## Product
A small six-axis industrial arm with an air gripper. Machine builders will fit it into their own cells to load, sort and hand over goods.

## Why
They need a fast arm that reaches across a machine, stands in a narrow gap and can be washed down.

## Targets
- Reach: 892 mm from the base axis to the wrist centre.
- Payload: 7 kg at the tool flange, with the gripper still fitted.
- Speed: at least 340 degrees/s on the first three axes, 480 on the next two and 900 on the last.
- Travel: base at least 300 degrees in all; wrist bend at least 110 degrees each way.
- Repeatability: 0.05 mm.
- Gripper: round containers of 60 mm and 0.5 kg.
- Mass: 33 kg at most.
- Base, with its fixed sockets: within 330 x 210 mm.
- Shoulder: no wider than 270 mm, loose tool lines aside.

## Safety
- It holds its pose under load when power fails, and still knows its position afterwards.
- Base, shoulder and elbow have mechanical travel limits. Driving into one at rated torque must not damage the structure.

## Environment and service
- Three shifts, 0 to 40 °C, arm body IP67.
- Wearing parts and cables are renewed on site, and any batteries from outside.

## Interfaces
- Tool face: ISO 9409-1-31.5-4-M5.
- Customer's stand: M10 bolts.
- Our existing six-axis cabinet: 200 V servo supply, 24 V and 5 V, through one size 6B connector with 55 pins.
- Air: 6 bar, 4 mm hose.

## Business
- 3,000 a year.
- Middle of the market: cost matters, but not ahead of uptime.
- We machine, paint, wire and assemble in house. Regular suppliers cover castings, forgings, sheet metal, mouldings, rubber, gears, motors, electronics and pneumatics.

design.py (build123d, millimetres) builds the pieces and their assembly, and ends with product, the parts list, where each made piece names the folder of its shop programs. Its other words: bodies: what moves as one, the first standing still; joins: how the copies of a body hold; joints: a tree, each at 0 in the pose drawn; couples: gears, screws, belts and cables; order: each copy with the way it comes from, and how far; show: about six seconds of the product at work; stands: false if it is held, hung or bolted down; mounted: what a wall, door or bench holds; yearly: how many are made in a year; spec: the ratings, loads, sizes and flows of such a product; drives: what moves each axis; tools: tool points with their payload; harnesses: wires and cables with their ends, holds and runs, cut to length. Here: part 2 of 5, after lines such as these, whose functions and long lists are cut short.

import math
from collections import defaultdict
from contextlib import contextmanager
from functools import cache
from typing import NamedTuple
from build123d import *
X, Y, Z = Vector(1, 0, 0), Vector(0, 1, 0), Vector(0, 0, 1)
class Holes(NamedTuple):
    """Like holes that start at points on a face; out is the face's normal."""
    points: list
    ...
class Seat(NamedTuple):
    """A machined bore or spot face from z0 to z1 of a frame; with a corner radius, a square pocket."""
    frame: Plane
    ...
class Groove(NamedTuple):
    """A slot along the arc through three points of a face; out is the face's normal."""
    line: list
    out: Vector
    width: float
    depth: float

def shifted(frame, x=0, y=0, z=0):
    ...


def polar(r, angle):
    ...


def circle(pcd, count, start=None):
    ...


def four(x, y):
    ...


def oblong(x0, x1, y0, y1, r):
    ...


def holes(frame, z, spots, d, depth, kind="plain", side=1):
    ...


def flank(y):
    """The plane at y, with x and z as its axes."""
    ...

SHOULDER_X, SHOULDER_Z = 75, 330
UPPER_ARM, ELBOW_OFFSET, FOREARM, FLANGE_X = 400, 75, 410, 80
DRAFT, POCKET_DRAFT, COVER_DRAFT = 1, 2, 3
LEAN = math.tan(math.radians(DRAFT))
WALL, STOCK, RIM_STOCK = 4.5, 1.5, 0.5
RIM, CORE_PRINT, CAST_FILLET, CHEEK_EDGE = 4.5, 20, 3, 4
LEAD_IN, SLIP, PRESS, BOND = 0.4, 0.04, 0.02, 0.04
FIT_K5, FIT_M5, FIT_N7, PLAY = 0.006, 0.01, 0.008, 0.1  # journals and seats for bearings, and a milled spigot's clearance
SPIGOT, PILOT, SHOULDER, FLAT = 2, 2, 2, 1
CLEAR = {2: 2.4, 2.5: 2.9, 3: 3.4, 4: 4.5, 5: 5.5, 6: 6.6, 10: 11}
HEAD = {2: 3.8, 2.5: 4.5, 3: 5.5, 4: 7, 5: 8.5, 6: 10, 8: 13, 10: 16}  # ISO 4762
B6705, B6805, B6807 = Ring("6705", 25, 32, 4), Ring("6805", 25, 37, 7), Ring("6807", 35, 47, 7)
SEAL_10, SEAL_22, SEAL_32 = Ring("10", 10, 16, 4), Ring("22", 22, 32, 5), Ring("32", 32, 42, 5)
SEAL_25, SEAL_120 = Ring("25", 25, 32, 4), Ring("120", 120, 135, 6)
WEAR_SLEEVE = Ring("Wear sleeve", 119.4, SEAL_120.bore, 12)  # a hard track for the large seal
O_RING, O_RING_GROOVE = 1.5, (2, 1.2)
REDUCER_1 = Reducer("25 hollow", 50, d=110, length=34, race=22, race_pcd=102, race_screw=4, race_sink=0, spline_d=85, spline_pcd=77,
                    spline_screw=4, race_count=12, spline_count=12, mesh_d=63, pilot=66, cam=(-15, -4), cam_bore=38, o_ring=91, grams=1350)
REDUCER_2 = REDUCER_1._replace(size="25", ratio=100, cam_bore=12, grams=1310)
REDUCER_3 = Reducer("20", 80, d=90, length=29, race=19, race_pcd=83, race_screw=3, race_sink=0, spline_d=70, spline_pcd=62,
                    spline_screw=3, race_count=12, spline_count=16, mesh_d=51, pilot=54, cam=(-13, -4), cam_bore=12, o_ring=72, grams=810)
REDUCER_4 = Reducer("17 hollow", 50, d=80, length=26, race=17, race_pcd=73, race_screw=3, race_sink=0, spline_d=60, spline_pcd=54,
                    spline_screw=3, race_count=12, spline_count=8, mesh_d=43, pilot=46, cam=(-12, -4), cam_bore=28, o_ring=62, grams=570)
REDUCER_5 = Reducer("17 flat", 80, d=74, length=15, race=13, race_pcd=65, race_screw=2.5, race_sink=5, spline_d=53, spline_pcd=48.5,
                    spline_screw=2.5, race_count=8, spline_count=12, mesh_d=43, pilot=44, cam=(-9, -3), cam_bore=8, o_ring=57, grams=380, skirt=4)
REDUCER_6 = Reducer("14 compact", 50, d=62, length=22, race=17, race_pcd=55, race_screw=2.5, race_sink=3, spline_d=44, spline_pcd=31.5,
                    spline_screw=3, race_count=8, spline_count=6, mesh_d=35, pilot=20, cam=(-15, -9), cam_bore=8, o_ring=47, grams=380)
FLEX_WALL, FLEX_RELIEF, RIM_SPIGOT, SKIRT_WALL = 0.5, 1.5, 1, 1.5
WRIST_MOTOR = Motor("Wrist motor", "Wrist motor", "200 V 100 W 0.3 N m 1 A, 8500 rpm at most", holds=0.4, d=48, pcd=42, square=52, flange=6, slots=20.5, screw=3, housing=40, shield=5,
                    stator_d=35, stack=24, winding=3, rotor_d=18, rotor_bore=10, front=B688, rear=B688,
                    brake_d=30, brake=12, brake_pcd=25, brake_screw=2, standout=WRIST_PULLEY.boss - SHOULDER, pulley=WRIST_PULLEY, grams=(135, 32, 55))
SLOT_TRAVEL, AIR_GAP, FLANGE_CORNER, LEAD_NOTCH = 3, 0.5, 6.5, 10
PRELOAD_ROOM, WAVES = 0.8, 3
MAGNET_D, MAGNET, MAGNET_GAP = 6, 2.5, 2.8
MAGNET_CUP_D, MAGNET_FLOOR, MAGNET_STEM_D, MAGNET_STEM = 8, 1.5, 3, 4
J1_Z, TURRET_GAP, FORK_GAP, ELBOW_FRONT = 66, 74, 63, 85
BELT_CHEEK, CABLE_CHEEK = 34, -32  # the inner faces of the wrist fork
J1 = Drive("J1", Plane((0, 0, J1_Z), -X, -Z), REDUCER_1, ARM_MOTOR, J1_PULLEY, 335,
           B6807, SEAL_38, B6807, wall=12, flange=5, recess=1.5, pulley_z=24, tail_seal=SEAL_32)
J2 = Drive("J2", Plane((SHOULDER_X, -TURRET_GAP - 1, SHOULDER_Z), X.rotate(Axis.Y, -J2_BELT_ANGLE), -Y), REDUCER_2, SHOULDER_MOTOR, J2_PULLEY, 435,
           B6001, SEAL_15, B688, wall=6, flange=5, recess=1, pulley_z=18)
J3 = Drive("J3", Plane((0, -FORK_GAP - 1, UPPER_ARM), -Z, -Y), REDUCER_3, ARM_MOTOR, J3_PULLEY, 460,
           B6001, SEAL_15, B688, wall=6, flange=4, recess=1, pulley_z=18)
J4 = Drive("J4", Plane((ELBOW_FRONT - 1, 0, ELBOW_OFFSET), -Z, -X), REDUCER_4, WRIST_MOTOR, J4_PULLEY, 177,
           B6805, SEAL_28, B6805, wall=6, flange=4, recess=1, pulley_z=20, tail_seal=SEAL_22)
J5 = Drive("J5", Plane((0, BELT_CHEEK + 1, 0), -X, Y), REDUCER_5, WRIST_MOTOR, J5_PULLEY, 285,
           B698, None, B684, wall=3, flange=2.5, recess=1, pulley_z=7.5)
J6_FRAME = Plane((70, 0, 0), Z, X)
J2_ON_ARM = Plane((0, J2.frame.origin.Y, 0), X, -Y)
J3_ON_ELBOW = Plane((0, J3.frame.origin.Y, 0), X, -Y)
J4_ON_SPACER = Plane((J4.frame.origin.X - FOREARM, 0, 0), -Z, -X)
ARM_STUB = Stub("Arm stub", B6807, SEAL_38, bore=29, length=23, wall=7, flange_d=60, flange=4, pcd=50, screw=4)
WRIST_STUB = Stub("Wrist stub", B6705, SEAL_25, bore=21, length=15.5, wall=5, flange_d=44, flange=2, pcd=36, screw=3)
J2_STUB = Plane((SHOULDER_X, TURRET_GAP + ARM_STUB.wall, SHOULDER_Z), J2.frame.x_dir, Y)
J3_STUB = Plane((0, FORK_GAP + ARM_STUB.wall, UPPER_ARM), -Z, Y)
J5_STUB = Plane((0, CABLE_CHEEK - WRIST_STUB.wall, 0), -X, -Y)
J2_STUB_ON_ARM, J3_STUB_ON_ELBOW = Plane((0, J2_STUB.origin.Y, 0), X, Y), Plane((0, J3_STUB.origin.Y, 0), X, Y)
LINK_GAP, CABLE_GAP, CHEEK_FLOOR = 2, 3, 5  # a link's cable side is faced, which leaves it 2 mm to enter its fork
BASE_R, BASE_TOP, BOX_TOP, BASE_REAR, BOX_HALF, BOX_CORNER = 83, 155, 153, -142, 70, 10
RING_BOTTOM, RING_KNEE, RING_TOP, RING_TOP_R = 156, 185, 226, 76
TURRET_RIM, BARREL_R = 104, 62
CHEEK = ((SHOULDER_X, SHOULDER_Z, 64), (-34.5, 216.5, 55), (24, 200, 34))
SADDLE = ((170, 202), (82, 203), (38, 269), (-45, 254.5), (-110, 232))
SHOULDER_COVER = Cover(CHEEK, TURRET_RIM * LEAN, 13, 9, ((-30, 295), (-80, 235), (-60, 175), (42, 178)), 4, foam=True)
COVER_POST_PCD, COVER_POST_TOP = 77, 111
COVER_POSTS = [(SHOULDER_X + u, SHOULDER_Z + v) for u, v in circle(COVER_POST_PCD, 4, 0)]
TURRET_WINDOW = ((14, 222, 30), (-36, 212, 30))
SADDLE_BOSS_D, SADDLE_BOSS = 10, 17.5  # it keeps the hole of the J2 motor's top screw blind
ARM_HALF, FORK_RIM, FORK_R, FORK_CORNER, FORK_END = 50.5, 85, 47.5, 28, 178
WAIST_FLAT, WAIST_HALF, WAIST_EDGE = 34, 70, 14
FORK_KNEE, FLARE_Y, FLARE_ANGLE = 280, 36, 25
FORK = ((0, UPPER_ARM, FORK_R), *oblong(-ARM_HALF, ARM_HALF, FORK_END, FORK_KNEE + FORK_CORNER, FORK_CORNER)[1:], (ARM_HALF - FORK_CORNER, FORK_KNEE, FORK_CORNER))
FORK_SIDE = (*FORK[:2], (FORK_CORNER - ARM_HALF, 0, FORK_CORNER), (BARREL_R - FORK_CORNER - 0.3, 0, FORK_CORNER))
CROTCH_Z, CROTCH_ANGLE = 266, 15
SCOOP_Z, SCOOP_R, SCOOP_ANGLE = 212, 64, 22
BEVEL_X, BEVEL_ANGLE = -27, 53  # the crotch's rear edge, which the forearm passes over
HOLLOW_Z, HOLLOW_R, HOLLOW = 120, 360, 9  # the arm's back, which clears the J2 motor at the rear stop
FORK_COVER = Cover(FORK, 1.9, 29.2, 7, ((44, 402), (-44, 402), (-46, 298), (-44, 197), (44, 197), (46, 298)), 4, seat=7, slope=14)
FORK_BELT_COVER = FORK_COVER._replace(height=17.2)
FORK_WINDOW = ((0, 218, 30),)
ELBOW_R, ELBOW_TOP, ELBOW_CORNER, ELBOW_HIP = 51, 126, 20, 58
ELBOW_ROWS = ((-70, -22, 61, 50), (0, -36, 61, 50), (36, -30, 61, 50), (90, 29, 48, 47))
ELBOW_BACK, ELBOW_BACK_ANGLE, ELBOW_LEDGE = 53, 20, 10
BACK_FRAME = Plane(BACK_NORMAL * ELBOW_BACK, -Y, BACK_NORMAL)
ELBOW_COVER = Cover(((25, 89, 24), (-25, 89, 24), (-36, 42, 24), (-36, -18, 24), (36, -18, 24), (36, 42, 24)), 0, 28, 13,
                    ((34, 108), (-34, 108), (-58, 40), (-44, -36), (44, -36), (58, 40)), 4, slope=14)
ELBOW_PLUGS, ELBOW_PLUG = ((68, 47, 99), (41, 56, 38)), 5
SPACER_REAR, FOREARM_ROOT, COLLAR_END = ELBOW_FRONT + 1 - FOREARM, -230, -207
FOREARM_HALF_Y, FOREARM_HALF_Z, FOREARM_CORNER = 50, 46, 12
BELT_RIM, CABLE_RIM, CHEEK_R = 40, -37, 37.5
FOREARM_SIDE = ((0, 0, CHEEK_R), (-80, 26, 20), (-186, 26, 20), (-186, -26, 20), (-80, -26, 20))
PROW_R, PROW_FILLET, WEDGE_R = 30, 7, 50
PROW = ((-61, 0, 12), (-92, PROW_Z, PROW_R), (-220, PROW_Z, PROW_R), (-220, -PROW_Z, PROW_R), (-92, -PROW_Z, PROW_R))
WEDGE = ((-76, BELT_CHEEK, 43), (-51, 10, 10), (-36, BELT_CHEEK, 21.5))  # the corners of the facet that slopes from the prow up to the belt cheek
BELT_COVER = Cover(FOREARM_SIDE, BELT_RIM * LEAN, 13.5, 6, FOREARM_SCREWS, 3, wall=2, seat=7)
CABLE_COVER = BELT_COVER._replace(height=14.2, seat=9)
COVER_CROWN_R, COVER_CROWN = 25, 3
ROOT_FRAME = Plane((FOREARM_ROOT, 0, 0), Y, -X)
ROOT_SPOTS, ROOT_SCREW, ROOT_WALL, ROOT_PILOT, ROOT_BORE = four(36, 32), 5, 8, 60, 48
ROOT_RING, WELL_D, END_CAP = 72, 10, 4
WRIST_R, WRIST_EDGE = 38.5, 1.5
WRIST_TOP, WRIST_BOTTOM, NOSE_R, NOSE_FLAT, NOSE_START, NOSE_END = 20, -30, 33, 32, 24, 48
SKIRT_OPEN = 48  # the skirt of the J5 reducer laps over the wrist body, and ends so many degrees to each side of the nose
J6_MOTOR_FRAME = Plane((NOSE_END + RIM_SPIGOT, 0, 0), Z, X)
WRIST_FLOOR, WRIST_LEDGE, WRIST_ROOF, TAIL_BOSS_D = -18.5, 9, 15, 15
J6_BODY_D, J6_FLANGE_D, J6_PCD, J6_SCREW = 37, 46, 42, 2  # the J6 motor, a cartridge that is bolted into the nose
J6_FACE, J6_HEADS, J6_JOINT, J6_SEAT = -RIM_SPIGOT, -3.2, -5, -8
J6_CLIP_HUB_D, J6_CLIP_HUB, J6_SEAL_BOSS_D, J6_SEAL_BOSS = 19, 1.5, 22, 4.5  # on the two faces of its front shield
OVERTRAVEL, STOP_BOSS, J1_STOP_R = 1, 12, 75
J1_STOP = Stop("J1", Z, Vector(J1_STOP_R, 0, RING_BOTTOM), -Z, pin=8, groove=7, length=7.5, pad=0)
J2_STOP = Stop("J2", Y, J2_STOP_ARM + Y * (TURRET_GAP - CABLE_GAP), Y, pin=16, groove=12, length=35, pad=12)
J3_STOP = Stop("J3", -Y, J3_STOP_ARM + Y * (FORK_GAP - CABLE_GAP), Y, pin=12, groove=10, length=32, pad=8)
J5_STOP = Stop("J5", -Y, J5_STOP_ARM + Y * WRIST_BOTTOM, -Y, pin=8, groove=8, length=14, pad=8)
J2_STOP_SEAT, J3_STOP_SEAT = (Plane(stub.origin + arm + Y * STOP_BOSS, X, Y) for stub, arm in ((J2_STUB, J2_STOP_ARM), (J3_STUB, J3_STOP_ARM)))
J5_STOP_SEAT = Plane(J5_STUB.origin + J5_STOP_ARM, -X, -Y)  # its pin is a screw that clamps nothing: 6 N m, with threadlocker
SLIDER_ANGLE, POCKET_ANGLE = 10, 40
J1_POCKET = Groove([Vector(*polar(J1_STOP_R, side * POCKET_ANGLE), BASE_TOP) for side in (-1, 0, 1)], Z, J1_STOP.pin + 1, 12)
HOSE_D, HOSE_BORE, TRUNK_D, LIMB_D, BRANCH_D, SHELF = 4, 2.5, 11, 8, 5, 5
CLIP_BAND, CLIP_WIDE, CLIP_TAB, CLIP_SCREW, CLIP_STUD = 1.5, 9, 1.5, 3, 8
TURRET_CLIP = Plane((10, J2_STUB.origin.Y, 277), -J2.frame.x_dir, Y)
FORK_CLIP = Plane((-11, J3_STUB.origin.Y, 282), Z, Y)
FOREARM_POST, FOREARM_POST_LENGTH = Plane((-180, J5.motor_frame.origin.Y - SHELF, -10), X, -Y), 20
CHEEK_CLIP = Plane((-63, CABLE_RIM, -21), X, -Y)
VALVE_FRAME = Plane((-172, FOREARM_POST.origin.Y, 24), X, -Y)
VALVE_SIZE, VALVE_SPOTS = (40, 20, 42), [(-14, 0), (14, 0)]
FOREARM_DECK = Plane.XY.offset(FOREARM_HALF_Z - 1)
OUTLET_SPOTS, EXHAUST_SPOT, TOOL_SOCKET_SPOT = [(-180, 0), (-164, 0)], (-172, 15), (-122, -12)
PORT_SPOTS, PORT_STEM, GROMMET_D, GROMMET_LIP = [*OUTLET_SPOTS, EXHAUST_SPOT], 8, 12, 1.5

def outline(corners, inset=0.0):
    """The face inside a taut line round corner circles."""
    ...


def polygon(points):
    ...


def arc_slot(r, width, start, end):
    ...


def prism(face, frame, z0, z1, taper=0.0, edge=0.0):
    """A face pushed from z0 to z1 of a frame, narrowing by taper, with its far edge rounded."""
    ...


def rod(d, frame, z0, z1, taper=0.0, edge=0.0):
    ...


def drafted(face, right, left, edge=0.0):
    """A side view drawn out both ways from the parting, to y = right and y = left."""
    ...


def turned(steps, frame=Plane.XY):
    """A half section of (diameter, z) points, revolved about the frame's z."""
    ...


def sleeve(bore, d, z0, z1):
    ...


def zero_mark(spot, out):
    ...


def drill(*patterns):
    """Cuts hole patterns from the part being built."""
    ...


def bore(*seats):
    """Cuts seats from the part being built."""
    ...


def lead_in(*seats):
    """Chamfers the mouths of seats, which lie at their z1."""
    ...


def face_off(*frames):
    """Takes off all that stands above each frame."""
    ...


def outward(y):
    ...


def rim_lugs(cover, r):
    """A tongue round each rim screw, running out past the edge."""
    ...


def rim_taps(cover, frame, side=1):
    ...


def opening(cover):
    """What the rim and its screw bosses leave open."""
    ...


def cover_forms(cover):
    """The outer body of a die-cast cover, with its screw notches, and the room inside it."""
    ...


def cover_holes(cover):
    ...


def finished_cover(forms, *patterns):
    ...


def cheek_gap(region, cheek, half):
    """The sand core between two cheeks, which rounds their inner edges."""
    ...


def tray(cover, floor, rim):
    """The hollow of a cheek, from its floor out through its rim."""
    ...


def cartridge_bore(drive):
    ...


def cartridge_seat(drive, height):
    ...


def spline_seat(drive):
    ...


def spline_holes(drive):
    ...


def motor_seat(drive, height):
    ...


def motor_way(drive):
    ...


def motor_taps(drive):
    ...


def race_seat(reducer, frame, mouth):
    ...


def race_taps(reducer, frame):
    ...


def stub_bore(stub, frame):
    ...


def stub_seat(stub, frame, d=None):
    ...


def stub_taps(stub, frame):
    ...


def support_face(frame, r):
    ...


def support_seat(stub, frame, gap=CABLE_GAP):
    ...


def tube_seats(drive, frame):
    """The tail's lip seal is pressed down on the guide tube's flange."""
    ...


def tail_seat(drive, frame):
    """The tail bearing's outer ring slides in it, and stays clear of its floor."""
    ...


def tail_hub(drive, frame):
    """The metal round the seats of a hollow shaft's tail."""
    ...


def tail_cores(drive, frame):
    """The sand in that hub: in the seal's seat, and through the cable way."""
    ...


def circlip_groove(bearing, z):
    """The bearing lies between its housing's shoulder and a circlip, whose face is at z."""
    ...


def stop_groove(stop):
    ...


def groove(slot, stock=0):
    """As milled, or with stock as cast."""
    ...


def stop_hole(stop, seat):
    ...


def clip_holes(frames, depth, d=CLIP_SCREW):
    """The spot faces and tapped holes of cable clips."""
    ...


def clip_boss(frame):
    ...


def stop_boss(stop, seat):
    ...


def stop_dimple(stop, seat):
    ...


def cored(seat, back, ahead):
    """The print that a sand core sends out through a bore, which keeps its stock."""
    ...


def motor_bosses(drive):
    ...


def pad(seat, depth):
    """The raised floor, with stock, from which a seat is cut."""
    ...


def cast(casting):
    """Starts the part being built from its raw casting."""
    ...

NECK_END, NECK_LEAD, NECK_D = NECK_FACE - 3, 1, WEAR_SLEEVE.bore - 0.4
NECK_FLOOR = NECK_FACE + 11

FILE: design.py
SLEEVE_SEAT_D, SLEEVE_Z = WEAR_SLEEVE.bore + 2 * PRESS, RING_BOTTOM - WEAR_SLEEVE.width
TURRET_RACE_SEAT = race_seat(REDUCER_1, J1.frame, J1_Z - NECK_END)
COVER_POST_TAPS = holes(flank(J2_STUB.origin.Y), 0, COVER_POSTS, 4, ARM_STUB.wall, "threaded", -1)
COVER_POST_SEATS = holes(flank(J2_STUB.origin.Y + 2), 0, COVER_POSTS, 10, 2, side=-1)
J2_STOP_HOLE = stop_hole(J2_STOP, J2_STOP_SEAT)
TURRET_MARKS = zero_mark((BASE_R, 0, RING_BOTTOM + 3), X), zero_mark((SHOULDER_X + CHEEK[0][2] - (TURRET_GAP + 6) * LEAN, TURRET_GAP + 6, SHOULDER_Z), X)
TURRET_STUB_SEAT = stub_seat(ARM_STUB, J2_STUB)


def stub_dimple(frame):
    """The stub's bore as cast, down to a web that the mill takes out."""
    return rod(ARM_STUB.seal.bore - 2 * STOCK, frame, STOCK + 1, 3.5 - ARM_STUB.wall, POCKET_DRAFT)


def above_saddle(drop=0.0):
    with BuildSketch() as sketch:
        add(polygon([*SADDLE[::-1], (SADDLE[0][0], SHOULDER_Z + 85), (SADDLE[-1][0], SHOULDER_Z + 85)]))
        if drop:
            offset(amount=drop, kind=Kind.INTERSECTION)
    return sketch.face()


@cache
def turret_casting():
    """The body that the die forms, and its sand cores."""
    neck_d = SEAL_120.bore + 2 * STOCK
    with BuildPart() as ring:
        add(turned([(0, NECK_END - 3), (neck_d, NECK_END - 1), (neck_d, RING_BOTTOM - 2), (2 * BASE_R, RING_BOTTOM - 1),
                    (2 * BASE_R, RING_KNEE), (2 * RING_TOP_R, RING_TOP - 2), (0, RING_TOP)]))
        rims = ring.edges().filter_by(GeomType.CIRCLE).sort_by(Axis.Z)
        fillet(rims[-2], 80)
        fillet(ring.edges().filter_by(GeomType.CIRCLE).sort_by(Axis.Z)[-1], 5)
    with BuildPart() as hollows:
        for side in (-1, 1):
            add(tray(SHOULDER_COVER, side * (TURRET_GAP + CHEEK_FLOOR), side * TURRET_RIM))
        add([pad(cartridge_seat(J2, 0), 3), *motor_bosses(J2)], mode=Mode.SUBTRACT)
        add([pad(stub_seat(ARM_STUB, J2_STUB, COVER_POST_PCD + 10), 3), clip_boss(TURRET_CLIP), stop_boss(J2_STOP, J2_STOP_SEAT)], mode=Mode.SUBTRACT)
        add([stub_dimple(J2_STUB), stop_dimple(J2_STOP, J2_STOP_SEAT)])
    with BuildPart() as outer:
        add(drafted(outline(CHEEK), -TURRET_RIM - STOCK, TURRET_RIM + STOCK))
        add(ring.part)
        add(hollows.part, mode=Mode.SUBTRACT)
    with BuildPart() as core:
        add(drafted(outline(CHEEK, WALL), -TURRET_GAP, TURRET_GAP, CAST_FILLET))
        inner, ledge = SEAL_120.bore - 2 * WALL - 1, RING_BOTTOM + J1_STOP.groove + 3.5
        with BuildPart():
            add(turned([(0, NECK_FLOOR), (inner, NECK_FLOOR), (inner, ledge), (2 * (BASE_R - WALL), ledge),
                        (2 * (BASE_R - WALL), RING_KNEE), (2 * (RING_TOP_R - WALL), RING_TOP - 7), (0, RING_TOP - 7)]))
            Box(400, 2 * TURRET_GAP - 8, 800, mode=Mode.INTERSECT)
        add(prism(above_saddle(WALL), Plane.XZ, -100, 100), mode=Mode.SUBTRACT)
        add(tail_hub(J1, J1.frame), mode=Mode.SUBTRACT)
        add([rod(tube_seats(J1, J1.frame)[1].d - 2 * STOCK, Plane.XY, NECK_END - 60, NECK_FLOOR), *tail_cores(J1, J1.frame)])
        add(cored(motor_way(J2), -12, CORE_PRINT))
        add(prism(outline(TURRET_WINDOW), flank(TURRET_GAP), 5, -CORE_PRINT, DRAFT))
    with BuildPart() as gap:
        add(cheek_gap(above_saddle(), CHEEK, TURRET_GAP))
        top_screw = Plane(max(motor_taps(J2).points, key=lambda spot: spot.Z), z_dir=Y)
        add(rod(SADDLE_BOSS_D, top_screw, 0, SADDLE_BOSS, edge=CAST_FILLET), mode=Mode.SUBTRACT)
    return outer.part, [core.part, gap.part]


def make_turret():
    depth = TURRET_RIM - J2_STUB.origin.Y
    with BuildPart() as part:
        cast(turret_casting())
        face_off(outward(TURRET_RIM), outward(-TURRET_RIM), Plane.XY.offset(NECK_END).reverse())
        add(turned([(NECK_D - 2 * NECK_LEAD, NECK_END), (2 * BASE_R + 4, NECK_END), (2 * BASE_R + 4, RING_BOTTOM), (SLEEVE_SEAT_D, RING_BOTTOM),
                    (SLEEVE_SEAT_D, SLEEVE_Z), (NECK_D, SLEEVE_Z), (NECK_D, NECK_END + NECK_LEAD)]), mode=Mode.SUBTRACT)
        bore(TURRET_RACE_SEAT, tail_seat(J1, J1.frame), *tube_seats(J1, J1.frame))
        bore(cartridge_bore(J2), cartridge_seat(J2, 3), spline_seat(J2), motor_seat(J2, depth), motor_way(J2), stub_bore(ARM_STUB, J2_STUB), TURRET_STUB_SEAT)
        lead_in(TURRET_RACE_SEAT, tail_seat(J1, J1.frame), tube_seats(J1, J1.frame)[0], cartridge_bore(J2), stub_bore(ARM_STUB, J2_STUB))
        drill(race_taps(REDUCER_1, J1.frame), spline_holes(J2), motor_taps(J2), stub_taps(ARM_STUB, J2_STUB), COVER_POST_TAPS, *clip_holes([TURRET_CLIP], ARM_STUB.wall))
        drill(rim_taps(SHOULDER_COVER, flank(-TURRET_RIM)), rim_taps(SHOULDER_COVER, flank(TURRET_RIM), -1), COVER_POST_SEATS, J2_STOP_HOLE, *TURRET_MARKS)
        add(groove(stop_groove(J1_STOP)), mode=Mode.SUBTRACT)
    return part.part


POST_FACE = COVER_POST_TOP - TURRET_RIM - SHOULDER_COVER.gap
POST_HOLES = holes(Plane.XY, POST_FACE, COVER_POSTS, CLEAR[4], 3, side=-1)


def shoulder_cover_forms():
    shell, hollow = cover_forms(SHOULDER_COVER)
    posts = [Plane(point) for point in POST_HOLES.points]
    with BuildPart() as outer:
        add(shell)
        add([rod(HEAD[4] + 2.2, post, 12, POST_HOLES.depth, COVER_DRAFT, 0.5) for post in posts], mode=Mode.SUBTRACT)
    with BuildPart() as room:
        add(hollow)
        add([rod(HEAD[4] + 5, post, 0, 12, -10) for post in posts], mode=Mode.SUBTRACT)
    return outer.part, room.part


@cache
def make_right_shoulder_cover():
    return finished_cover(shoulder_cover_forms(), cover_holes(SHOULDER_COVER), POST_HOLES)


def make_left_shoulder_cover():
    right = make_right_shoulder_cover()
    with BuildPart() as part:
        mirror(right, Plane.XZ)
    return part.part


# ================================================================ upper arm

CROTCH = Plane((0, 0, CROTCH_Z), X.rotate(Axis.Y, -CROTCH_ANGLE), Z.rotate(Axis.Y, -CROTCH_ANGLE))
SCOOP = shifted(Plane((ARM_HALF, 0, SCOOP_Z), X.rotate(Axis.Y, -SCOOP_ANGLE), Z.rotate(Axis.Y, -SCOOP_ANGLE)), SCOOP_R)
BEVEL = Plane(shifted(CROTCH, BEVEL_X).origin, X.rotate(Axis.Y, -BEVEL_ANGLE), Z.rotate(Axis.Y, -BEVEL_ANGLE))
BARREL_HALF = TURRET_GAP - LINK_GAP
J3_STOP_HOLE = stop_hole(J3_STOP, J3_STOP_SEAT)
ARM_MARKS = zero_mark((BARREL_R - (BARREL_HALF - 4) * LEAN, BARREL_HALF - 4, 0), X), zero_mark((0, FORK_GAP + 6, UPPER_ARM + FORK_R - (FORK_GAP + 6) * LEAN), Z)
ARM_RACE_SEAT = race_seat(REDUCER_2, J2_ON_ARM, -J2.recess - LINK_GAP)


def waist(front, z, inset):
    """The waist's eight-cornered section."""
    ahead, behind, bevel = front + 1 - WAIST_EDGE, WAIST_EDGE - ARM_HALF - 1, WAIST_HALF - WAIST_EDGE - WAIST_FLAT
    left = [(ahead, WAIST_FLAT), (ahead - bevel, WAIST_FLAT + bevel), (behind + bevel, WAIST_FLAT + bevel), (behind, WAIST_FLAT)]
    corners = left + [(x, -y) for x, y in left[::-1]]
    return Plane.XY.offset(z) * outline([(x, y, WAIST_EDGE) for x, y in corners], inset)


def waist_form(inset):
    with BuildPart() as body:
        loft([waist(BARREL_R, 0, inset), waist(ARM_HALF, FORK_KNEE + 20, inset)], ruled=True)
    return body.part


def upper_arm_form(inset):
    """Waist, flares and fork in one body, whose front runs straight from the barrel to the fork's top."""
    with BuildPart() as body:
        add(waist_form(inset))
        for side in (-1, 1):
            flare = outline(FORK, FORK_COVER.inset + 0.9 + inset)
            add(prism(flare, Plane.XZ, side * (FORK_RIM + 2), side * FLARE_Y, -FLARE_ANGLE))
        add(drafted(outline(FORK_SIDE, inset), -FORK_RIM - STOCK, FORK_RIM + STOCK), mode=Mode.INTERSECT)
    return body.part


def fork_gap():
    """The room between the fork's cheeks, and the scoop that the folded forearm lies in."""
    rear, crest, front = shifted(BEVEL, -70).origin, BEVEL.origin, shifted(CROTCH, 75).origin
    top = UPPER_ARM + FORK_R + CORE_PRINT
    with BuildPart() as body:
        add(rod(2 * SCOOP_R, SCOOP, -40, 110))
        add(drafted(polygon([(0, SCOOP_Z - 25), (68, SCOOP_Z - 25), (68, top - 5), (0, top - 5)]), 1 - FORK_GAP, FORK_GAP - 1), mode=Mode.INTERSECT)
        add(cheek_gap(polygon([(rear.X, rear.Z), (crest.X, crest.Z), (front.X, front.Z), (front.X, top), (rear.X, top)]), FORK_SIDE, FORK_GAP))
    return body.part


def back_hollow(wall):
    with BuildPart() as body:
        disc = outline(((HOLLOW - ARM_HALF - HOLLOW_R, HOLLOW_Z, HOLLOW_R + wall),))
        add([prism(disc, Plane.XZ, 0, side * (FORK_RIM + 5), -DRAFT) for side in (-1, 1)])
    return body.part


def race_boss(drive, frame):
    """The metal round and behind a reducer's recess, thicker under its screws and round the tail bearing."""
    reducer, hub = drive.reducer, drive.tail_z - 4
    floor, depth = -reducer.length, 2 * reducer.race_screw
    return turned([(0, 5), (reducer.d + 13, 5), (reducer.d + 13, floor - depth), (reducer.race_pcd - 12, floor - depth),
                   (reducer.race_pcd - 22, floor - WALL), (drive.tail.d + 14, floor - WALL), (drive.tail.d + 4, hub), (0, hub)], frame)


def support_boss(stub, frame, stop):
    """The metal of a link's cable side: its wall, the bearing's hub, and a rib behind the stop's groove that runs on past the pads."""
    face, rib = -stub.wall - CABLE_GAP, stop_groove(stop._replace(pad=stop.pad + 6))
    with BuildPart() as body:
        add([rod(2 * stop.r + rib.width + 16, frame, 0, face - CHEEK_FLOOR), rod(stub.bearing.d + 11, frame, 0, -stub.length - 3), groove(rib, -WALL)])
        if stop is J3_STOP:
            add(rod(2 * stop.r - rib.width - 2, frame, 0, face - stop.groove - 4))
    return body.part


def support_print(stub, frame):
    return rod(stub.bearing.d - 2 * SHOULDER, frame, -stub.length - 6, CORE_PRINT / 2, DRAFT)


def cast_recess(seat):
    return rod(seat.d - 2 * STOCK, seat.frame, seat.z1 + 2, seat.z0 + STOCK, POCKET_DRAFT, CAST_FILLET)


@cache
def upper_arm_casting():
    """The body that the die forms, and its sand cores."""
    with BuildPart() as hollows:
        for side in (-1, 1):
            add(tray(FORK_COVER, side * (FORK_GAP + CHEEK_FLOOR), side * FORK_RIM))
        add([pad(cartridge_seat(J3, 0), 3), *motor_bosses(J3), pad(stub_seat(ARM_STUB, J3_STUB), 3), clip_boss(FORK_CLIP), stop_boss(J3_STOP, J3_STOP_SEAT)], mode=Mode.SUBTRACT)
        add([stub_dimple(J3_STUB), stop_dimple(J3_STOP, J3_STOP_SEAT)])
    with BuildPart() as outer:
        add(upper_arm_form(0))
        add(back_hollow(0), mode=Mode.SUBTRACT)
        add(drafted(outline(((0, 0, BARREL_R),)), -BARREL_HALF, BARREL_HALF, 1.5))
        add([hollows.part, cast_recess(ARM_RACE_SEAT), groove(stop_groove(J2_STOP), 1)], mode=Mode.SUBTRACT)
    with BuildPart() as core:
        add(upper_arm_form(WALL))
        Box(200, 2 * FORK_GAP, 800, mode=Mode.INTERSECT)
        add([rod(400, CROTCH, -WALL, 300), rod(400, BEVEL, -WALL, 300), rod(2 * (SCOOP_R + WALL), SCOOP, -30, 110)], mode=Mode.SUBTRACT)
        add(waist_form(WALL + 0.1).split(Plane.XY.offset(FORK_END - 8), Keep.BOTTOM))
        add(back_hollow(WALL), mode=Mode.SUBTRACT)
        add(drafted(outline(((0, 0, BARREL_R - WALL),)), -BARREL_HALF + 20, BARREL_HALF - WALL, CAST_FILLET))
        add([race_boss(J2, J2_ON_ARM), support_boss(ARM_STUB, J2_STUB_ON_ARM, J2_STOP)], mode=Mode.SUBTRACT)
        add(support_print(ARM_STUB, J2_STUB_ON_ARM))
        add(cored(motor_way(J3), -12, CORE_PRINT))
        add(prism(outline(FORK_WINDOW), flank(FORK_GAP), 5, -CORE_PRINT, DRAFT))
    return outer.part, [core.part, fork_gap()]


def make_upper_arm():
    depth = FORK_RIM - J3_STUB.origin.Y
    with BuildPart() as part:
        cast(upper_arm_casting())
        face_off(outward(FORK_RIM), outward(-FORK_RIM))
        bore(ARM_RACE_SEAT, tail_seat(J2, J2_ON_ARM), support_face(J2_STUB_ON_ARM, BARREL_R), support_seat(ARM_STUB, J2_STUB_ON_ARM))
        bore(cartridge_bore(J3), cartridge_seat(J3, depth), spline_seat(J3), motor_seat(J3, depth), motor_way(J3), stub_bore(ARM_STUB, J3_STUB), stub_seat(ARM_STUB, J3_STUB))
        lead_in(ARM_RACE_SEAT, tail_seat(J2, J2_ON_ARM), support_seat(ARM_STUB, J2_STUB_ON_ARM), cartridge_bore(J3), stub_bore(ARM_STUB, J3_STUB))
        drill(race_taps(REDUCER_2, J2_ON_ARM), spline_holes(J3), motor_taps(J3), stub_taps(ARM_STUB, J3_STUB), *clip_holes([FORK_CLIP], ARM_STUB.wall))
        drill(rim_taps(FORK_COVER, flank(-FORK_RIM)), rim_taps(FORK_COVER, flank(FORK_RIM), -1), J3_STOP_HOLE, *ARM_MARKS)
        add(groove(stop_groove(J2_STOP)), mode=Mode.SUBTRACT)
    return part.part


def make_fork_cable_cover():
    return finished_cover(cover_forms(FORK_COVER), cover_holes(FORK_COVER))


def make_fork_belt_cover():
    return finished_cover(cover_forms(FORK_BELT_COVER), cover_holes(FORK_BELT_COVER))


# ================================================================ elbow

ELBOW_HALF = FORK_GAP - LINK_GAP
ELBOW_FACE = Plane.YZ.offset(ELBOW_FRONT)
ELBOW_RACE_SEAT = race_seat(REDUCER_3, J3_ON_ELBOW, -J3.recess - LINK_GAP)
PLUG_TAPS = Holes([Vector(point) for point in ELBOW_PLUGS], Y, ELBOW_PLUG, 8, "threaded")
PLUG_SEATS = Holes([point + Y * 10 for point in PLUG_TAPS.points], Y, HEAD[ELBOW_PLUG] + 2.5, 10)
ELBOW_MARKS = zero_mark((0, FORK_GAP - CABLE_GAP, FORK_R + 2), Y), zero_mark((ELBOW_FRONT - 3, 0, ELBOW_TOP), Z)


def elbow_form(inset):
    sections = []
    for x, underside, hip, top in ELBOW_ROWS:
        r = ELBOW_CORNER
        left = [(hip - r, underside + r, r), (hip - r + 0.5, ELBOW_HIP, r), (top - r, ELBOW_TOP - r - 0.6, r)]
        corners = [(0, underside + r - 0.8, r), *left, (0, ELBOW_TOP - r, r), *[(-y, z, r) for y, z, r in left[::-1]]]
        sections.append(Plane.YZ.offset(x) * outline(corners, inset))
    with BuildPart() as body:
        loft(sections, ruled=True)
    return body.part


@cache
def elbow_casting():
    """The body that the die forms, and its sand core."""
    back = [BACK_FRAME.from_local_coords((0, v, STOCK + 1)) for v in (140, -80)]
    front = ELBOW_FRONT + STOCK + 1
    with BuildPart() as outer:
        add(elbow_form(0))
        add(drafted(polygon([(front, back[1].Z), (front, back[0].Z), (back[0].X, back[0].Z), (back[1].X, back[1].Z)]), -70, 70), mode=Mode.INTERSECT)
        add(drafted(outline(((0, 0, ELBOW_R),)), -ELBOW_HALF, ELBOW_HALF, 1))
        add([cast_recess(ELBOW_RACE_SEAT), groove(stop_groove(J3_STOP), 1)], mode=Mode.SUBTRACT)
    with BuildPart() as core:
        add(elbow_form(WALL))
        add([rod(400, BACK_FRAME, -7, 100), rod(400, J4.frame, J4.wall + STOCK, -20)], mode=Mode.SUBTRACT)
        add(drafted(outline(((0, 0, ELBOW_R - WALL - 1),)), -ELBOW_HALF + 20, ELBOW_HALF - WALL, CAST_FILLET))
        add(prism(outline(ELBOW_COVER.corners, ELBOW_LEDGE + 1), BACK_FRAME, -9, 160))
        add([race_boss(J3, J3_ON_ELBOW), support_boss(ARM_STUB, J3_STUB_ON_ELBOW, J3_STOP)], mode=Mode.SUBTRACT)
        add([rod(16, Plane(point, z_dir=Y), -7, 10) for point in PLUG_TAPS.points], mode=Mode.SUBTRACT)
        add([prism(lug, BACK_FRAME, -14, 0) for lug in rim_lugs(ELBOW_COVER, 5)], mode=Mode.SUBTRACT)
        add(support_print(ARM_STUB, J3_STUB_ON_ELBOW))
        add(rod(J4.reducer.pilot - 2 * STOCK, J4.frame, -60, 12))
    return outer.part, [core.part]


def make_elbow_housing():
    with BuildPart() as part:
        cast(elbow_casting())
        face_off(ELBOW_FACE, BACK_FRAME)
        bore(ELBOW_RACE_SEAT, tail_seat(J3, J3_ON_ELBOW), support_face(J3_STUB_ON_ELBOW, ELBOW_R), support_seat(ARM_STUB, J3_STUB_ON_ELBOW))
        bore(cartridge_bore(J4), cartridge_seat(J4, 3), spline_seat(J4))
        lead_in(ELBOW_RACE_SEAT, tail_seat(J3, J3_ON_ELBOW), support_seat(ARM_STUB, J3_STUB_ON_ELBOW))
        drill(race_taps(REDUCER_3, J3_ON_ELBOW), spline_holes(J4), rim_taps(ELBOW_COVER, BACK_FRAME), PLUG_SEATS, PLUG_TAPS, *ELBOW_MARKS)
        add(groove(stop_groove(J3_STOP)), mode=Mode.SUBTRACT)
    return part.part


def make_elbow_cover():
    return finished_cover(cover_forms(ELBOW_COVER), cover_holes(ELBOW_COVER))


# ================================================================ forearm

SPACER_RACE_SEAT = race_seat(REDUCER_4, J4_ON_SPACER, J4_ON_SPACER.origin.X - SPACER_REAR)
ROOT_HOLES = holes(ROOT_FRAME, ROOT_WALL, ROOT_SPOTS, CLEAR[ROOT_SCREW], ROOT_WALL)
ROOT_WELLS = holes(ROOT_FRAME, FOREARM_ROOT - SPACER_REAR, ROOT_SPOTS, WELL_D, FOREARM_ROOT - SPACER_REAR - ROOT_WALL)
ROOT_TAPS = holes(ROOT_FRAME, 0, ROOT_SPOTS, ROOT_SCREW, ROOT_WALL + 2, "tapped")
SHELF_SEATS = holes(VALVE_FRAME, -SHELF - 2, VALVE_SPOTS, 8, 2, side=-1)
SHELF_HOLES = holes(VALVE_FRAME, -SHELF, VALVE_SPOTS, CLEAR[3], SHELF, side=-1)
POST_TAP = holes(FOREARM_POST, -SHELF - STOCK, [(0, 0)], CLIP_SCREW, SHELF + STOCK, "threaded", -1)

CHEEK_TAP, J5_STOP_TAP = holes(CHEEK_CLIP, 0, [(0, 0)], CLIP_SCREW, 6, "tapped"), clip_holes([J5_STOP_SEAT], WRIST_STUB.wall, J5_STOP.pin)[1]
OUTLET_SEATS, OUTLET_HOLES = holes(FOREARM_DECK, 2, PORT_SPOTS, GROMMET_D + 3, 2), holes(FOREARM_DECK, 0, PORT_SPOTS, GROMMET_D, WALL)
TOOL_SOCKET_SEAT, TOOL_SOCKET_TAP = holes(FOREARM_DECK, 2, [TOOL_SOCKET_SPOT], 22, 2), holes(FOREARM_DECK, 0, [TOOL_SOCKET_SPOT], 16, WALL, "threaded")
ROOT_SEAT = Seat(ROOT_FRAME, ROOT_PILOT, -SPIGOT - 0.5, 0)
SPACER_FLOOR, SPACER_RIB = J4_ON_SPACER.origin.X + REDUCER_4.length, 11
# J4 is greased from outside, through a rib behind the spacer's floor
GREASE_FRAME, GREASE_R = shifted(FOREARM_DECK, SPACER_FLOOR + SPACER_RIB / 2), 21
GREASE_SEAT, GREASE_TAP = holes(GREASE_FRAME, 2, [(0, 0)], 9, 2), holes(GREASE_FRAME, 0, [(0, 0)], 4, 7.5, "tapped")
GREASE_WAY = holes(GREASE_FRAME, 0, [(0, 0)], 3, GREASE_FRAME.origin.Z - GREASE_R, "blind")
GREASE_OUTLET = Holes([Vector(SPACER_FLOOR, 0, GREASE_R + 1)], -X, 2.5, SPACER_RIB / 2, "blind")
SPACER_MARK = zero_mark((SPACER_REAR + 3, 0, FOREARM_HALF_Z), Z)
FOREARM_MARK = zero_mark((CHEEK_R + (CABLE_CHEEK - 2.5) * LEAN, CABLE_CHEEK - 2.5, 0), X)


def forearm_bar(x0, x1, inset=0.0):
    """A length of the forearm's full section."""
    half_y, half_z = FOREARM_HALF_Y - inset, FOREARM_HALF_Z - inset
    with BuildPart() as body:
        add(drafted(polygon([(x0, -half_z), (x1, -half_z), (x1, half_z), (x0, half_z)]), -half_y, half_y))
        fillet([e for e in body.edges().filter_by(Axis.X) if abs(e.center().Y) > 1], FOREARM_CORNER - inset)
    return body.part


@cache
def spacer_casting():
    """The body that the die forms, and its sand core."""
    floor, rib = Plane.YZ.offset(SPACER_FLOOR), outline(oblong(-SPACER_RIB / 2, SPACER_RIB / 2, 0, FOREARM_HALF_Z, 1))
    with BuildPart() as core:
        add(forearm_bar(SPACER_FLOOR + 6, FOREARM_ROOT - ROOT_WALL - 0.5, WALL))
        add([tail_hub(J4, J4_ON_SPACER), prism(rib, floor, 0, SPACER_RIB - 0.5)], mode=Mode.SUBTRACT)
        add(rod(REDUCER_4.d - 2 * STOCK, Plane.YZ, SPACER_REAR - 60, SPACER_FLOOR - STOCK, edge=CAST_FILLET))
        add(tail_cores(J4, J4_ON_SPACER))
        add(rod(ROOT_BORE, ROOT_FRAME, 15, -60))
    return forearm_bar(SPACER_REAR - STOCK - 1, FOREARM_ROOT + SPIGOT + STOCK + 0.5), [core.part]


def make_forearm_spacer():
    with BuildPart() as part:
        cast(spacer_casting())
        face_off(Plane.YZ.offset(SPACER_REAR).reverse(), Plane.YZ.offset(FOREARM_ROOT + SPIGOT))
        add(turned(sleeve(ROOT_PILOT - PLAY, 200, -SPIGOT, 0), ROOT_FRAME), mode=Mode.SUBTRACT)
        bore(SPACER_RACE_SEAT, tail_seat(J4, J4_ON_SPACER), *tube_seats(J4, J4_ON_SPACER))
        lead_in(SPACER_RACE_SEAT, tail_seat(J4, J4_ON_SPACER), tube_seats(J4, J4_ON_SPACER)[0])
        drill(race_taps(REDUCER_4, J4_ON_SPACER), ROOT_WELLS, ROOT_HOLES, GREASE_SEAT, GREASE_TAP, GREASE_WAY, GREASE_OUTLET, SPACER_MARK)
    return part.part


def fork_wedges():
    """The two facets under the belt cheek, which end where the wrist's nose turns."""
    tip, foot, front = map(Vector, WEDGE)
    facet = Plane(tip, z_dir=(front - tip).cross(foot - tip))
    with BuildPart() as body:
        add(prism(outline(oblong(tip.X - 10, 0, -FOREARM_HALF_Z, FOREARM_HALF_Z, 1)), Plane.XZ, 0, -BELT_CHEEK - 1))
        for side in (1, -1):
            split(bisect_by=Plane((tip.X, tip.Y, side * tip.Z), z_dir=(facet.z_dir.X, facet.z_dir.Y, side * facet.z_dir.Z)))
        add(rod(2 * WEDGE_R, Plane.ZX, -1, BELT_RIM), mode=Mode.SUBTRACT)
    return body.part


def wrist_gap():
    """The sand core between the cheeks of the wrist fork."""
    rear, front, half = PROW[1][0] - 10, CHEEK_R + CORE_PRINT, FOREARM_HALF_Z + CORE_PRINT
    with BuildPart() as body:
        add(prism(polygon([(rear, -half), (front, -half), (front, half), (rear, half)]), Plane.XZ, -CABLE_CHEEK, -BELT_CHEEK))
        add(drafted(outline(PROW), CABLE_RIM, BELT_RIM), mode=Mode.SUBTRACT)
        floor = body.faces().sort_by(Axis.Y)[0]
        fillet([e for e in floor.edges() if rear + 1 < e.center().X < 0 and abs(e.center().Z) < half - 1], PROW_FILLET)
        add(fork_wedges(), mode=Mode.SUBTRACT)
    return body.part


@cache
def forearm_casting():
    """The body that the die forms, and its sand cores."""
    side_view = [(x if x > COLLAR_END / 2 else COLLAR_END - 3, z, r) for x, z, r in FOREARM_SIDE]
    with BuildPart() as outer:
        add(drafted(outline(side_view), CABLE_RIM - STOCK, BELT_RIM + STOCK))
        add(forearm_bar(FOREARM_ROOT - STOCK - 1, COLLAR_END + STOCK))
    with BuildSketch() as window:
        add(opening(BELT_COVER))
        add(outline(PROW, WALL), mode=Mode.INTERSECT)
        add(outline(((CHEEK_CLIP.origin.X, CHEEK_CLIP.origin.Z, CLIP_WIDE / 2),)), mode=Mode.SUBTRACT)
    with BuildPart() as core:
        add(prism(window.face(), Plane.XZ, -BELT_RIM - STOCK, -CABLE_RIM + STOCK))
        add(drafted(outline(oblong(COLLAR_END + 20, -85, -28, 28, 8)), CABLE_RIM - CORE_PRINT, BELT_RIM + CORE_PRINT))
        add(prism(outline(oblong(-30, 30, -34, 34, 8)), ROOT_FRAME, -ROOT_WALL - 3, -45))
        add(forearm_bar(FOREARM_ROOT + ROOT_WALL, COLLAR_END - WALL, WALL))
        add(prism(outline(oblong(-70, 88, -60, 60, 1)), J5.motor_frame, -SHELF, STOCK), mode=Mode.SUBTRACT)
        add(rod(motor_way(J5).d - 2 * STOCK, J5.motor_frame, -8, 4))
        add(rod(ROOT_BORE, ROOT_FRAME, -15, 60))
    return outer.part, [core.part, wrist_gap()]


def make_forearm():
    with BuildPart() as part:
        cast(forearm_casting())
        face_off(ROOT_FRAME)
        for rim in (BELT_RIM, CABLE_RIM):
            add(prism(outline(oblong(COLLAR_END, 60, -60, 60, 1)), outward(rim), 0, 20), mode=Mode.SUBTRACT)
        bore(ROOT_SEAT, cartridge_bore(J5), cartridge_seat(J5, 3), spline_seat(J5), motor_seat(J5, 6), motor_way(J5), stub_bore(WRIST_STUB, J5_STUB))
        width, depth = O_RING_GROOVE
        add(turned(sleeve(ROOT_RING + O_RING - width, ROOT_RING + O_RING + width, -depth, 0), ROOT_FRAME), mode=Mode.SUBTRACT)
        lead_in(ROOT_SEAT, cartridge_bore(J5), stub_bore(WRIST_STUB, J5_STUB))
        drill(ROOT_TAPS, spline_holes(J5), motor_taps(J5), stub_taps(WRIST_STUB, J5_STUB), SHELF_SEATS, SHELF_HOLES, POST_TAP, CHEEK_TAP, J5_STOP_TAP)
        drill(OUTLET_SEATS, OUTLET_HOLES, TOOL_SOCKET_SEAT, TOOL_SOCKET_TAP, FOREARM_MARK)
        drill(rim_taps(BELT_COVER, flank(BELT_RIM), -1), rim_taps(CABLE_COVER, flank(CABLE_RIM)))
    return part.part


def belt_cover_forms():
    shell, hollow = cover_forms(BELT_COVER)
    top, wall = BELT_COVER.height, BELT_COVER.wall
    with BuildPart() as outer:
        add(shell)
        add(rod(2 * COVER_CROWN_R + 4, Plane.XY, top - 1, top + COVER_CROWN, 45, 2))
    with BuildPart() as room:
        add(hollow)
        add(rod(2 * COVER_CROWN_R + 2, Plane.XY, top - wall - 1, top - wall + COVER_CROWN, 45, 1))
    return outer.part, room.part


def make_forearm_belt_cover():
    return finished_cover(belt_cover_forms(), cover_holes(BELT_COVER))


def make_forearm_cable_cover():
    return finished_cover(cover_forms(CABLE_COVER), cover_holes(CABLE_COVER))


# ================================================================ wrist

WRIST_RACE_D = REDUCER_5.d + 1
WRIST_SPIGOT_D, TAIL_BOSS = REDUCER_5.back_pilot - SLIP, RIM_SPIGOT + J5.tail.width
J6_MOTOR_BORE = Seat(J6_MOTOR_FRAME, J6_BODY_D + 2 * PLAY, WRIST_MOTOR.brake_z - 0.5, J6_SEAT)
J6_MOTOR_SEAT = Seat(J6_MOTOR_FRAME, J6_FLANGE_D, J6_SEAT, J6_FACE)
J6_BOLTS, J6_CASE_SPOTS = circle(J6_PCD, 4), circle(J6_PCD, 2)
J6_MOTOR_TAPS = holes(J6_MOTOR_FRAME, J6_SEAT, J6_BOLTS, J6_SCREW, 6.5, "tapped")
WRIST_MARKS = zero_mark((CHEEK_R + 3, WRIST_BOTTOM, 0), -Y), zero_mark((NOSE_END - 3, 0, NOSE_R), Z)
WRIST_SUPPORT_SEAT = support_seat(WRIST_STUB, J5_STUB, WRIST_BOTTOM - CABLE_CHEEK)
SKIRT_Y, SKIRT_SEAT_R, SKIRT_CUT = WRIST_TOP - REDUCER_5.skirt - 2 * PLAY, REDUCER_5.d / 2 - SKIRT_WALL - 2 * PLAY, 7
SKIRT_REBATE = Groove([X.rotate(Axis.Y, angle) * (SKIRT_SEAT_R + SKIRT_CUT / 2) + Y * WRIST_TOP for angle in (SKIRT_OPEN, 180, -SKIRT_OPEN)],
                      Y, SKIRT_CUT, WRIST_TOP - SKIRT_Y)


@cache
def wrist_casting():
    """The body that the die forms, and its sand core."""
    with BuildPart() as nose:
        add(turned([(0, NOSE_START - 6), (44, NOSE_START - 4), (2 * NOSE_R, NOSE_START + 6), (2 * NOSE_R, NOSE_END + 1), (0, NOSE_END + 2.5)], Plane((0, 0, 0), Z, X)))
        fillet(nose.edges().filter_by(GeomType.CIRCLE).sort_by(Axis.X)[1], 10)
        add(rod(200, Plane.ZX, WRIST_BOTTOM - STOCK - 0.5, NOSE_FLAT), mode=Mode.INTERSECT)
    with BuildPart() as outer:
        add(drafted(outline(((0, 0, WRIST_R),)), WRIST_BOTTOM - 1.2, WRIST_TOP + RIM_SPIGOT + 1, WRIST_EDGE))
        add([nose.part, rod(TAIL_BOSS_D + 4, outward(WRIST_TOP), 0, TAIL_BOSS + STOCK, 5)])
    with BuildPart() as core:
        add(drafted(outline(((0, 0, WRIST_R - WALL),)), WRIST_FLOOR, WRIST_LEDGE, CAST_FILLET))
        add(rod(REDUCER_5.race_pcd - 2 * WALL, Plane.ZX, 1, WRIST_ROOF, DRAFT, CAST_FILLET))
        add(rod(J6_MOTOR_BORE.d - 2 * STOCK - 0.5, Plane.YZ, -26, 110))
        add(rod(B6705.d - 2 * SHOULDER, J5_STUB, -WRIST_STUB.length - 8, CORE_PRINT, DRAFT))
    return outer.part, [core.part]


def make_wrist_body():
    with BuildPart() as part:
        cast(wrist_casting())
        face_off(Plane.YZ.offset(NOSE_END), outward(WRIST_BOTTOM))
        add(turned([(0, TAIL_BOSS), (TAIL_BOSS_D, TAIL_BOSS), (TAIL_BOSS_D, RIM_SPIGOT), (WRIST_SPIGOT_D, RIM_SPIGOT), (WRIST_SPIGOT_D, 0),
                    (WRIST_RACE_D, 0), (WRIST_RACE_D, 20), (0, 20)], outward(WRIST_TOP)), mode=Mode.SUBTRACT)
        bore(J6_MOTOR_BORE, J6_MOTOR_SEAT, WRIST_SUPPORT_SEAT, tail_seat(J5, J5.frame))
        lead_in(J6_MOTOR_BORE, J6_MOTOR_SEAT, WRIST_SUPPORT_SEAT, tail_seat(J5, J5.frame))
        drill(race_taps(REDUCER_5, J5.frame), race_taps(REDUCER_6, J6_FRAME), J6_MOTOR_TAPS, *WRIST_MARKS)
        add([groove(stop_groove(J5_STOP)), groove(SKIRT_REBATE)], mode=Mode.SUBTRACT)
    return part.part


# ================================================================ hard stops

def slider_sector():
    return polygon([(0, 0), polar(2 * J1_STOP_R, -SLIDER_ANGLE), polar(2 * J1_STOP_R, SLIDER_ANGLE)])


def slider_outline():
    with BuildSketch() as sketch:
        add(arc_slot(J1_STOP_R, J1_POCKET.width - 0.4, -POCKET_ANGLE, POCKET_ANGLE))
        add(slider_sector(), mode=Mode.INTERSECT)
    return sketch.face()


def make_stop_slider():
    with BuildPart() as part:
        extrude(slider_outline(), J1_POCKET.depth, dir=Z)
        add(rod(J1_STOP.pin, Plane((J1_STOP_R, 0, J1_POCKET.depth)), 0, J1_STOP.length))
    return part.part


def pad_outline(stop):
    """A pad is narrower than its groove, so that it can bulge; its nose is hollowed a little to fit the front of a round pin."""
    with BuildSketch() as sketch:
        if stop is J1_STOP:
            add(arc_slot(stop.r, stop.pin, 0, POCKET_ANGLE + math.degrees(0.5 / stop.r)))
            add(slider_sector(), mode=Mode.SUBTRACT)
        else:
            add(arc_slot(stop.r, stop.pin, -1, math.degrees(stop.pad / stop.r)))
            with Locations((stop.r, 0)):
                Circle(stop.pin / 2, mode=Mode.SUBTRACT)
            with Locations((stop.r, 0.3 * stop.pin)):
                Rectangle(2 * stop.pin, 2 * stop.pin, align=(Align.CENTER, Align.MAX), mode=Mode.SUBTRACT)
    return sketch.face()


def pad_height(stop):
    return J1_POCKET.depth if stop is J1_STOP else stop.groove


def make_stop_pad(stop):
    with BuildPart() as part:
        extrude(pad_outline(stop), pad_height(stop), dir=Z)
    return part.part


# ================================================================ motors

def case_spots(motor):
    return circle(motor.pcd, 4)


def brake_spots(motor):
    return circle(motor.brake_pcd, 2, 135)


def broken(steps, *corners, size=LEAD_IN):
    """The same half section with the corners of those numbers chamfered."""
    section = []
    for k, (d, z) in enumerate(steps):
        for d1, z1 in (steps[k - 1], steps[(k + 1) % len(steps)]) if k in corners else ():
            way = Vector((d1 - d) / 2, z1 - z).normalized() * size
            section.append((d + 2 * way.X, z + way.Y))
        section += [(d, z)] * (k not in corners)
    return section


def flat(d, z0, z1):
    """What a shaft's flat takes off."""
    return prism(polygon([(d / 2 - FLAT, -d), (d, -d), (d, d), (d / 2 - FLAT, d)]), Plane.XY, z0, z1)


def d_bore(d, z0, z1):
    with BuildPart() as body:
        add(rod(d, Plane.XY, z0, z1))
        add(flat(d, z0, z1), mode=Mode.SUBTRACT)
    return body.part


def flange_seats(motor):
    inside = -motor.flange - SPIGOT
    return Seat(Plane.XY, motor.front.d - FIT_N7, -SHOULDER, inside), Seat(Plane.XY, motor.front.d - 2 * SHOULDER, 1, inside)


def flange_holes(motor):
    return holes(Plane.XY, 0, case_spots(motor), HEAD[3] + 0.7, 3.2), holes(Plane.XY, 0, case_spots(motor), CLEAR[3], motor.flange)


def make_motor_flange(motor):
    with BuildPart() as part:
        with BuildSketch():
            RectangleRounded(motor.square, motor.square, FLANGE_CORNER)
            with Locations(four(motor.slots, motor.slots)):
                SlotCenterToCenter(SLOT_TRAVEL, CLEAR[motor.screw], mode=Mode.SUBTRACT)
        extrude(amount=-motor.flange)
        add(rod(motor.ledge - PLAY, Plane.XY, -motor.flange, -motor.flange - SPIGOT))
        bore(*flange_seats(motor))
        lead_in(flange_seats(motor)[0])
        drill(*flange_holes(motor))
    return part.part


def housing_section(motor):
    return broken([(motor.bore, motor.shield_z), (motor.d, motor.shield_z), (motor.d, -motor.flange),
                   (motor.ledge, -motor.flange), (motor.ledge, motor.stack_z), (motor.bore, motor.stack_z)], 0, 1, 2, 3)


def housing_taps(motor):
    return holes(Plane.XY, -motor.flange, case_spots(motor), 3, 7, "tapped"), holes(Plane.XY, motor.shield_z, case_spots(motor), 3, 7, "tapped", -1)


def lathe_piece(section, *patterns, flats=()):
    with BuildPart() as part:
        revolve(polygon([(d / 2, 0, z) for d, z in section]), Axis.Z)
        for d, z0, z1 in flats:
            add(flat(d, z0, z1), mode=Mode.SUBTRACT)
        drill(*patterns)
    return part.part


def make_motor_housing(motor):
    return lathe_piece(housing_section(motor), *housing_taps(motor))


def rear_seat_section(motor):
    """From the mouth of the rear bearing's seat to the face that the brake sits on."""
    seat, way, floor = motor.rear.d + FIT_M5, motor.rear.d - 3, motor.brake_z + SHOULDER - PRELOAD_ROOM
    return [(seat, motor.shield_z + SPIGOT), (seat, floor), (way, floor), (way, motor.brake_z)]


def shield_section(motor):
    spigot = motor.bore - SLIP
    return broken([(spigot, motor.shield_z + SPIGOT), *rear_seat_section(motor), (motor.d, motor.brake_z), (motor.d, motor.shield_z), (spigot, motor.shield_z)], 0, 1, 5)


def cap_spots(motor):
    return circle(motor.pcd, 2)


def shield_holes(motor):
    """Those of the brake, of the shield's own screws and of the cap."""
    return (holes(Plane.XY, motor.brake_z, brake_spots(motor), motor.brake_screw, motor.shield + SPIGOT, "threaded", -1),
            holes(Plane.XY, motor.brake_z, case_spots(motor), CLEAR[3], motor.shield, side=-1),
            holes(Plane.XY, motor.brake_z, cap_spots(motor), 3, motor.shield, "threaded", -1))


def stator_leads(motor):
    """Where the leads leave the rear winding head."""
    return Vector(motor.stator_d / 2 - 3, 0, motor.stack_z - motor.stack - motor.winding - 1)


def lead_notch(motor):
    """The middle line of the notch that lets them out, on its floor."""
    return [Vector(x, 0, motor.shield_z + SPIGOT + 0.5) for x in (motor.d / 2 + LEAD_NOTCH, stator_leads(motor).X + 2.5)]


def notched(motor, section, *patterns):
    outside, inside = lead_notch(motor)
    with BuildPart() as part:
        add(turned(section))
        with BuildSketch(Plane((outside + inside) / 2)):
            SlotCenterToCenter(outside.X - inside.X, LEAD_NOTCH)
        extrude(amount=motor.brake_z - inside.Z, mode=Mode.SUBTRACT)
        drill(*patterns)
    return part.part


def make_motor_shield(motor):
    return notched(motor, shield_section(motor), *shield_holes(motor))


def j6_housing_section():
    motor, rim = WRIST_MOTOR, J6_FLANGE_D - SLIP
    stack_end = motor.stack_z - motor.stack
    return broken([*rear_seat_section(motor), (J6_BODY_D, motor.brake_z), (J6_BODY_D, J6_SEAT), (rim, J6_SEAT), (rim, J6_JOINT), (motor.bore, J6_JOINT),
                   (motor.bore, stack_end), (motor.ledge, stack_end), (motor.ledge, motor.shield_z + SPIGOT)], 0, 4, 6, 8)


J6_FLANGE_HOLES = holes(Plane.XY, J6_JOINT, J6_BOLTS, CLEAR[J6_SCREW], J6_JOINT - J6_SEAT)
J6_FLANGE_TAPS = holes(Plane.XY, J6_JOINT, J6_CASE_SPOTS, J6_SCREW, J6_JOINT - J6_SEAT, "threaded")
J6_SHIELD_SINKS = holes(Plane.XY, 0, J6_BOLTS + J6_CASE_SPOTS, HEAD[J6_SCREW] + 0.7, -J6_HEADS)
J6_SHIELD_HOLES = holes(Plane.XY, J6_HEADS, J6_BOLTS + J6_CASE_SPOTS, CLEAR[J6_SCREW], J6_HEADS - J6_JOINT)


def make_j6_motor_housing():
    return notched(WRIST_MOTOR, j6_housing_section(), shield_holes(WRIST_MOTOR)[0], J6_FLANGE_HOLES, J6_FLANGE_TAPS)


J6_BEARING_Z = -SHOULDER - WRIST_MOTOR.front.width
J6_CIRCLIP_GROOVE = circlip_groove(WRIST_MOTOR.front, J6_BEARING_Z)


def j6_front_shield_section():
    """A shoulder and a circlip take the wave generator's thrust, and a lip seal keeps the reducer's grease from motor and brake."""
    motor, rim, pilot = WRIST_MOTOR, J6_FLANGE_D - 2 * PLAY, REDUCER_6.back_pilot - SLIP
    inside, spigot, seat, way = -motor.flange - SPIGOT, motor.bore - SLIP, motor.front.d - FIT_N7, motor.front.d - 2 * SHOULDER
    hub = [(seat, inside - J6_CLIP_HUB), (J6_CLIP_HUB_D, inside - J6_CLIP_HUB), (J6_CLIP_HUB_D, inside)]
    boss = [(J6_SEAL_BOSS_D, 0), (J6_SEAL_BOSS_D, J6_SEAL_BOSS), (SEAL_10.d, J6_SEAL_BOSS), (SEAL_10.d, 0)]
    return broken([*hub, (spigot, inside), (spigot, J6_JOINT), (rim, J6_JOINT), (rim, J6_FACE), (pilot, J6_FACE), (pilot, 0),
                   *boss, (way, 0), (way, -SHOULDER), (seat, -SHOULDER)], 0, 3, 8, 10, 11, size=0.3)


def make_j6_front_shield():
    with BuildPart() as part:
        add(turned(j6_front_shield_section()))
        bore(J6_CIRCLIP_GROOVE)
        drill(J6_SHIELD_SINKS, J6_SHIELD_HOLES)
    return part.part


def magnet_z(motor):
    return motor.board_z + MAGNET_GAP


def shaft_tail(motor):
    return magnet_z(motor) + MAGNET + MAGNET_FLOOR


def motor_shaft_section(motor):
    """The rotor stops on the collar."""
    tip, tail, d = motor.standout + motor.pulley.shaft_end, shaft_tail(motor), motor.front.bore + FIT_K5
    front, rear, land, collar = -SHOULDER - motor.front.width, motor.shield_z + SPIGOT, motor.rotor_bore - BOND, motor.rotor_bore + 2
    return broken([(0, tail), (d, tail), (d, rear), (land, rear), (land, motor.stack_z), (collar, motor.stack_z), (collar, front - 2),
                   (motor.rotor_bore, front - 2), (motor.rotor_bore, front), (d, front), (d, tip), (0, tip)], 1, 3, 10)


def pulley_flat(pulley, z):
    return pulley.bore, z - pulley.boss + 1, z + pulley.shaft_end


def end_tap(pulley, z):
    return holes(Plane.XY, z + pulley.shaft_end, [(0, 0)], pulley.screw, 2.5 * pulley.screw, "tapped")


def motor_flats(motor):
    return pulley_flat(motor.pulley, motor.standout), (motor.front.bore, motor.brake_z - 0.5, shaft_tail(motor))


def motor_shaft_holes(motor):
    return end_tap(motor.pulley, motor.standout), holes(Plane.XY, shaft_tail(motor), [(0, 0)], MAGNET_STEM_D, MAGNET_STEM + 1, "blind", -1)


def make_motor_shaft(motor):
    return lathe_piece(motor_shaft_section(motor), *motor_shaft_holes(motor), flats=motor_flats(motor))
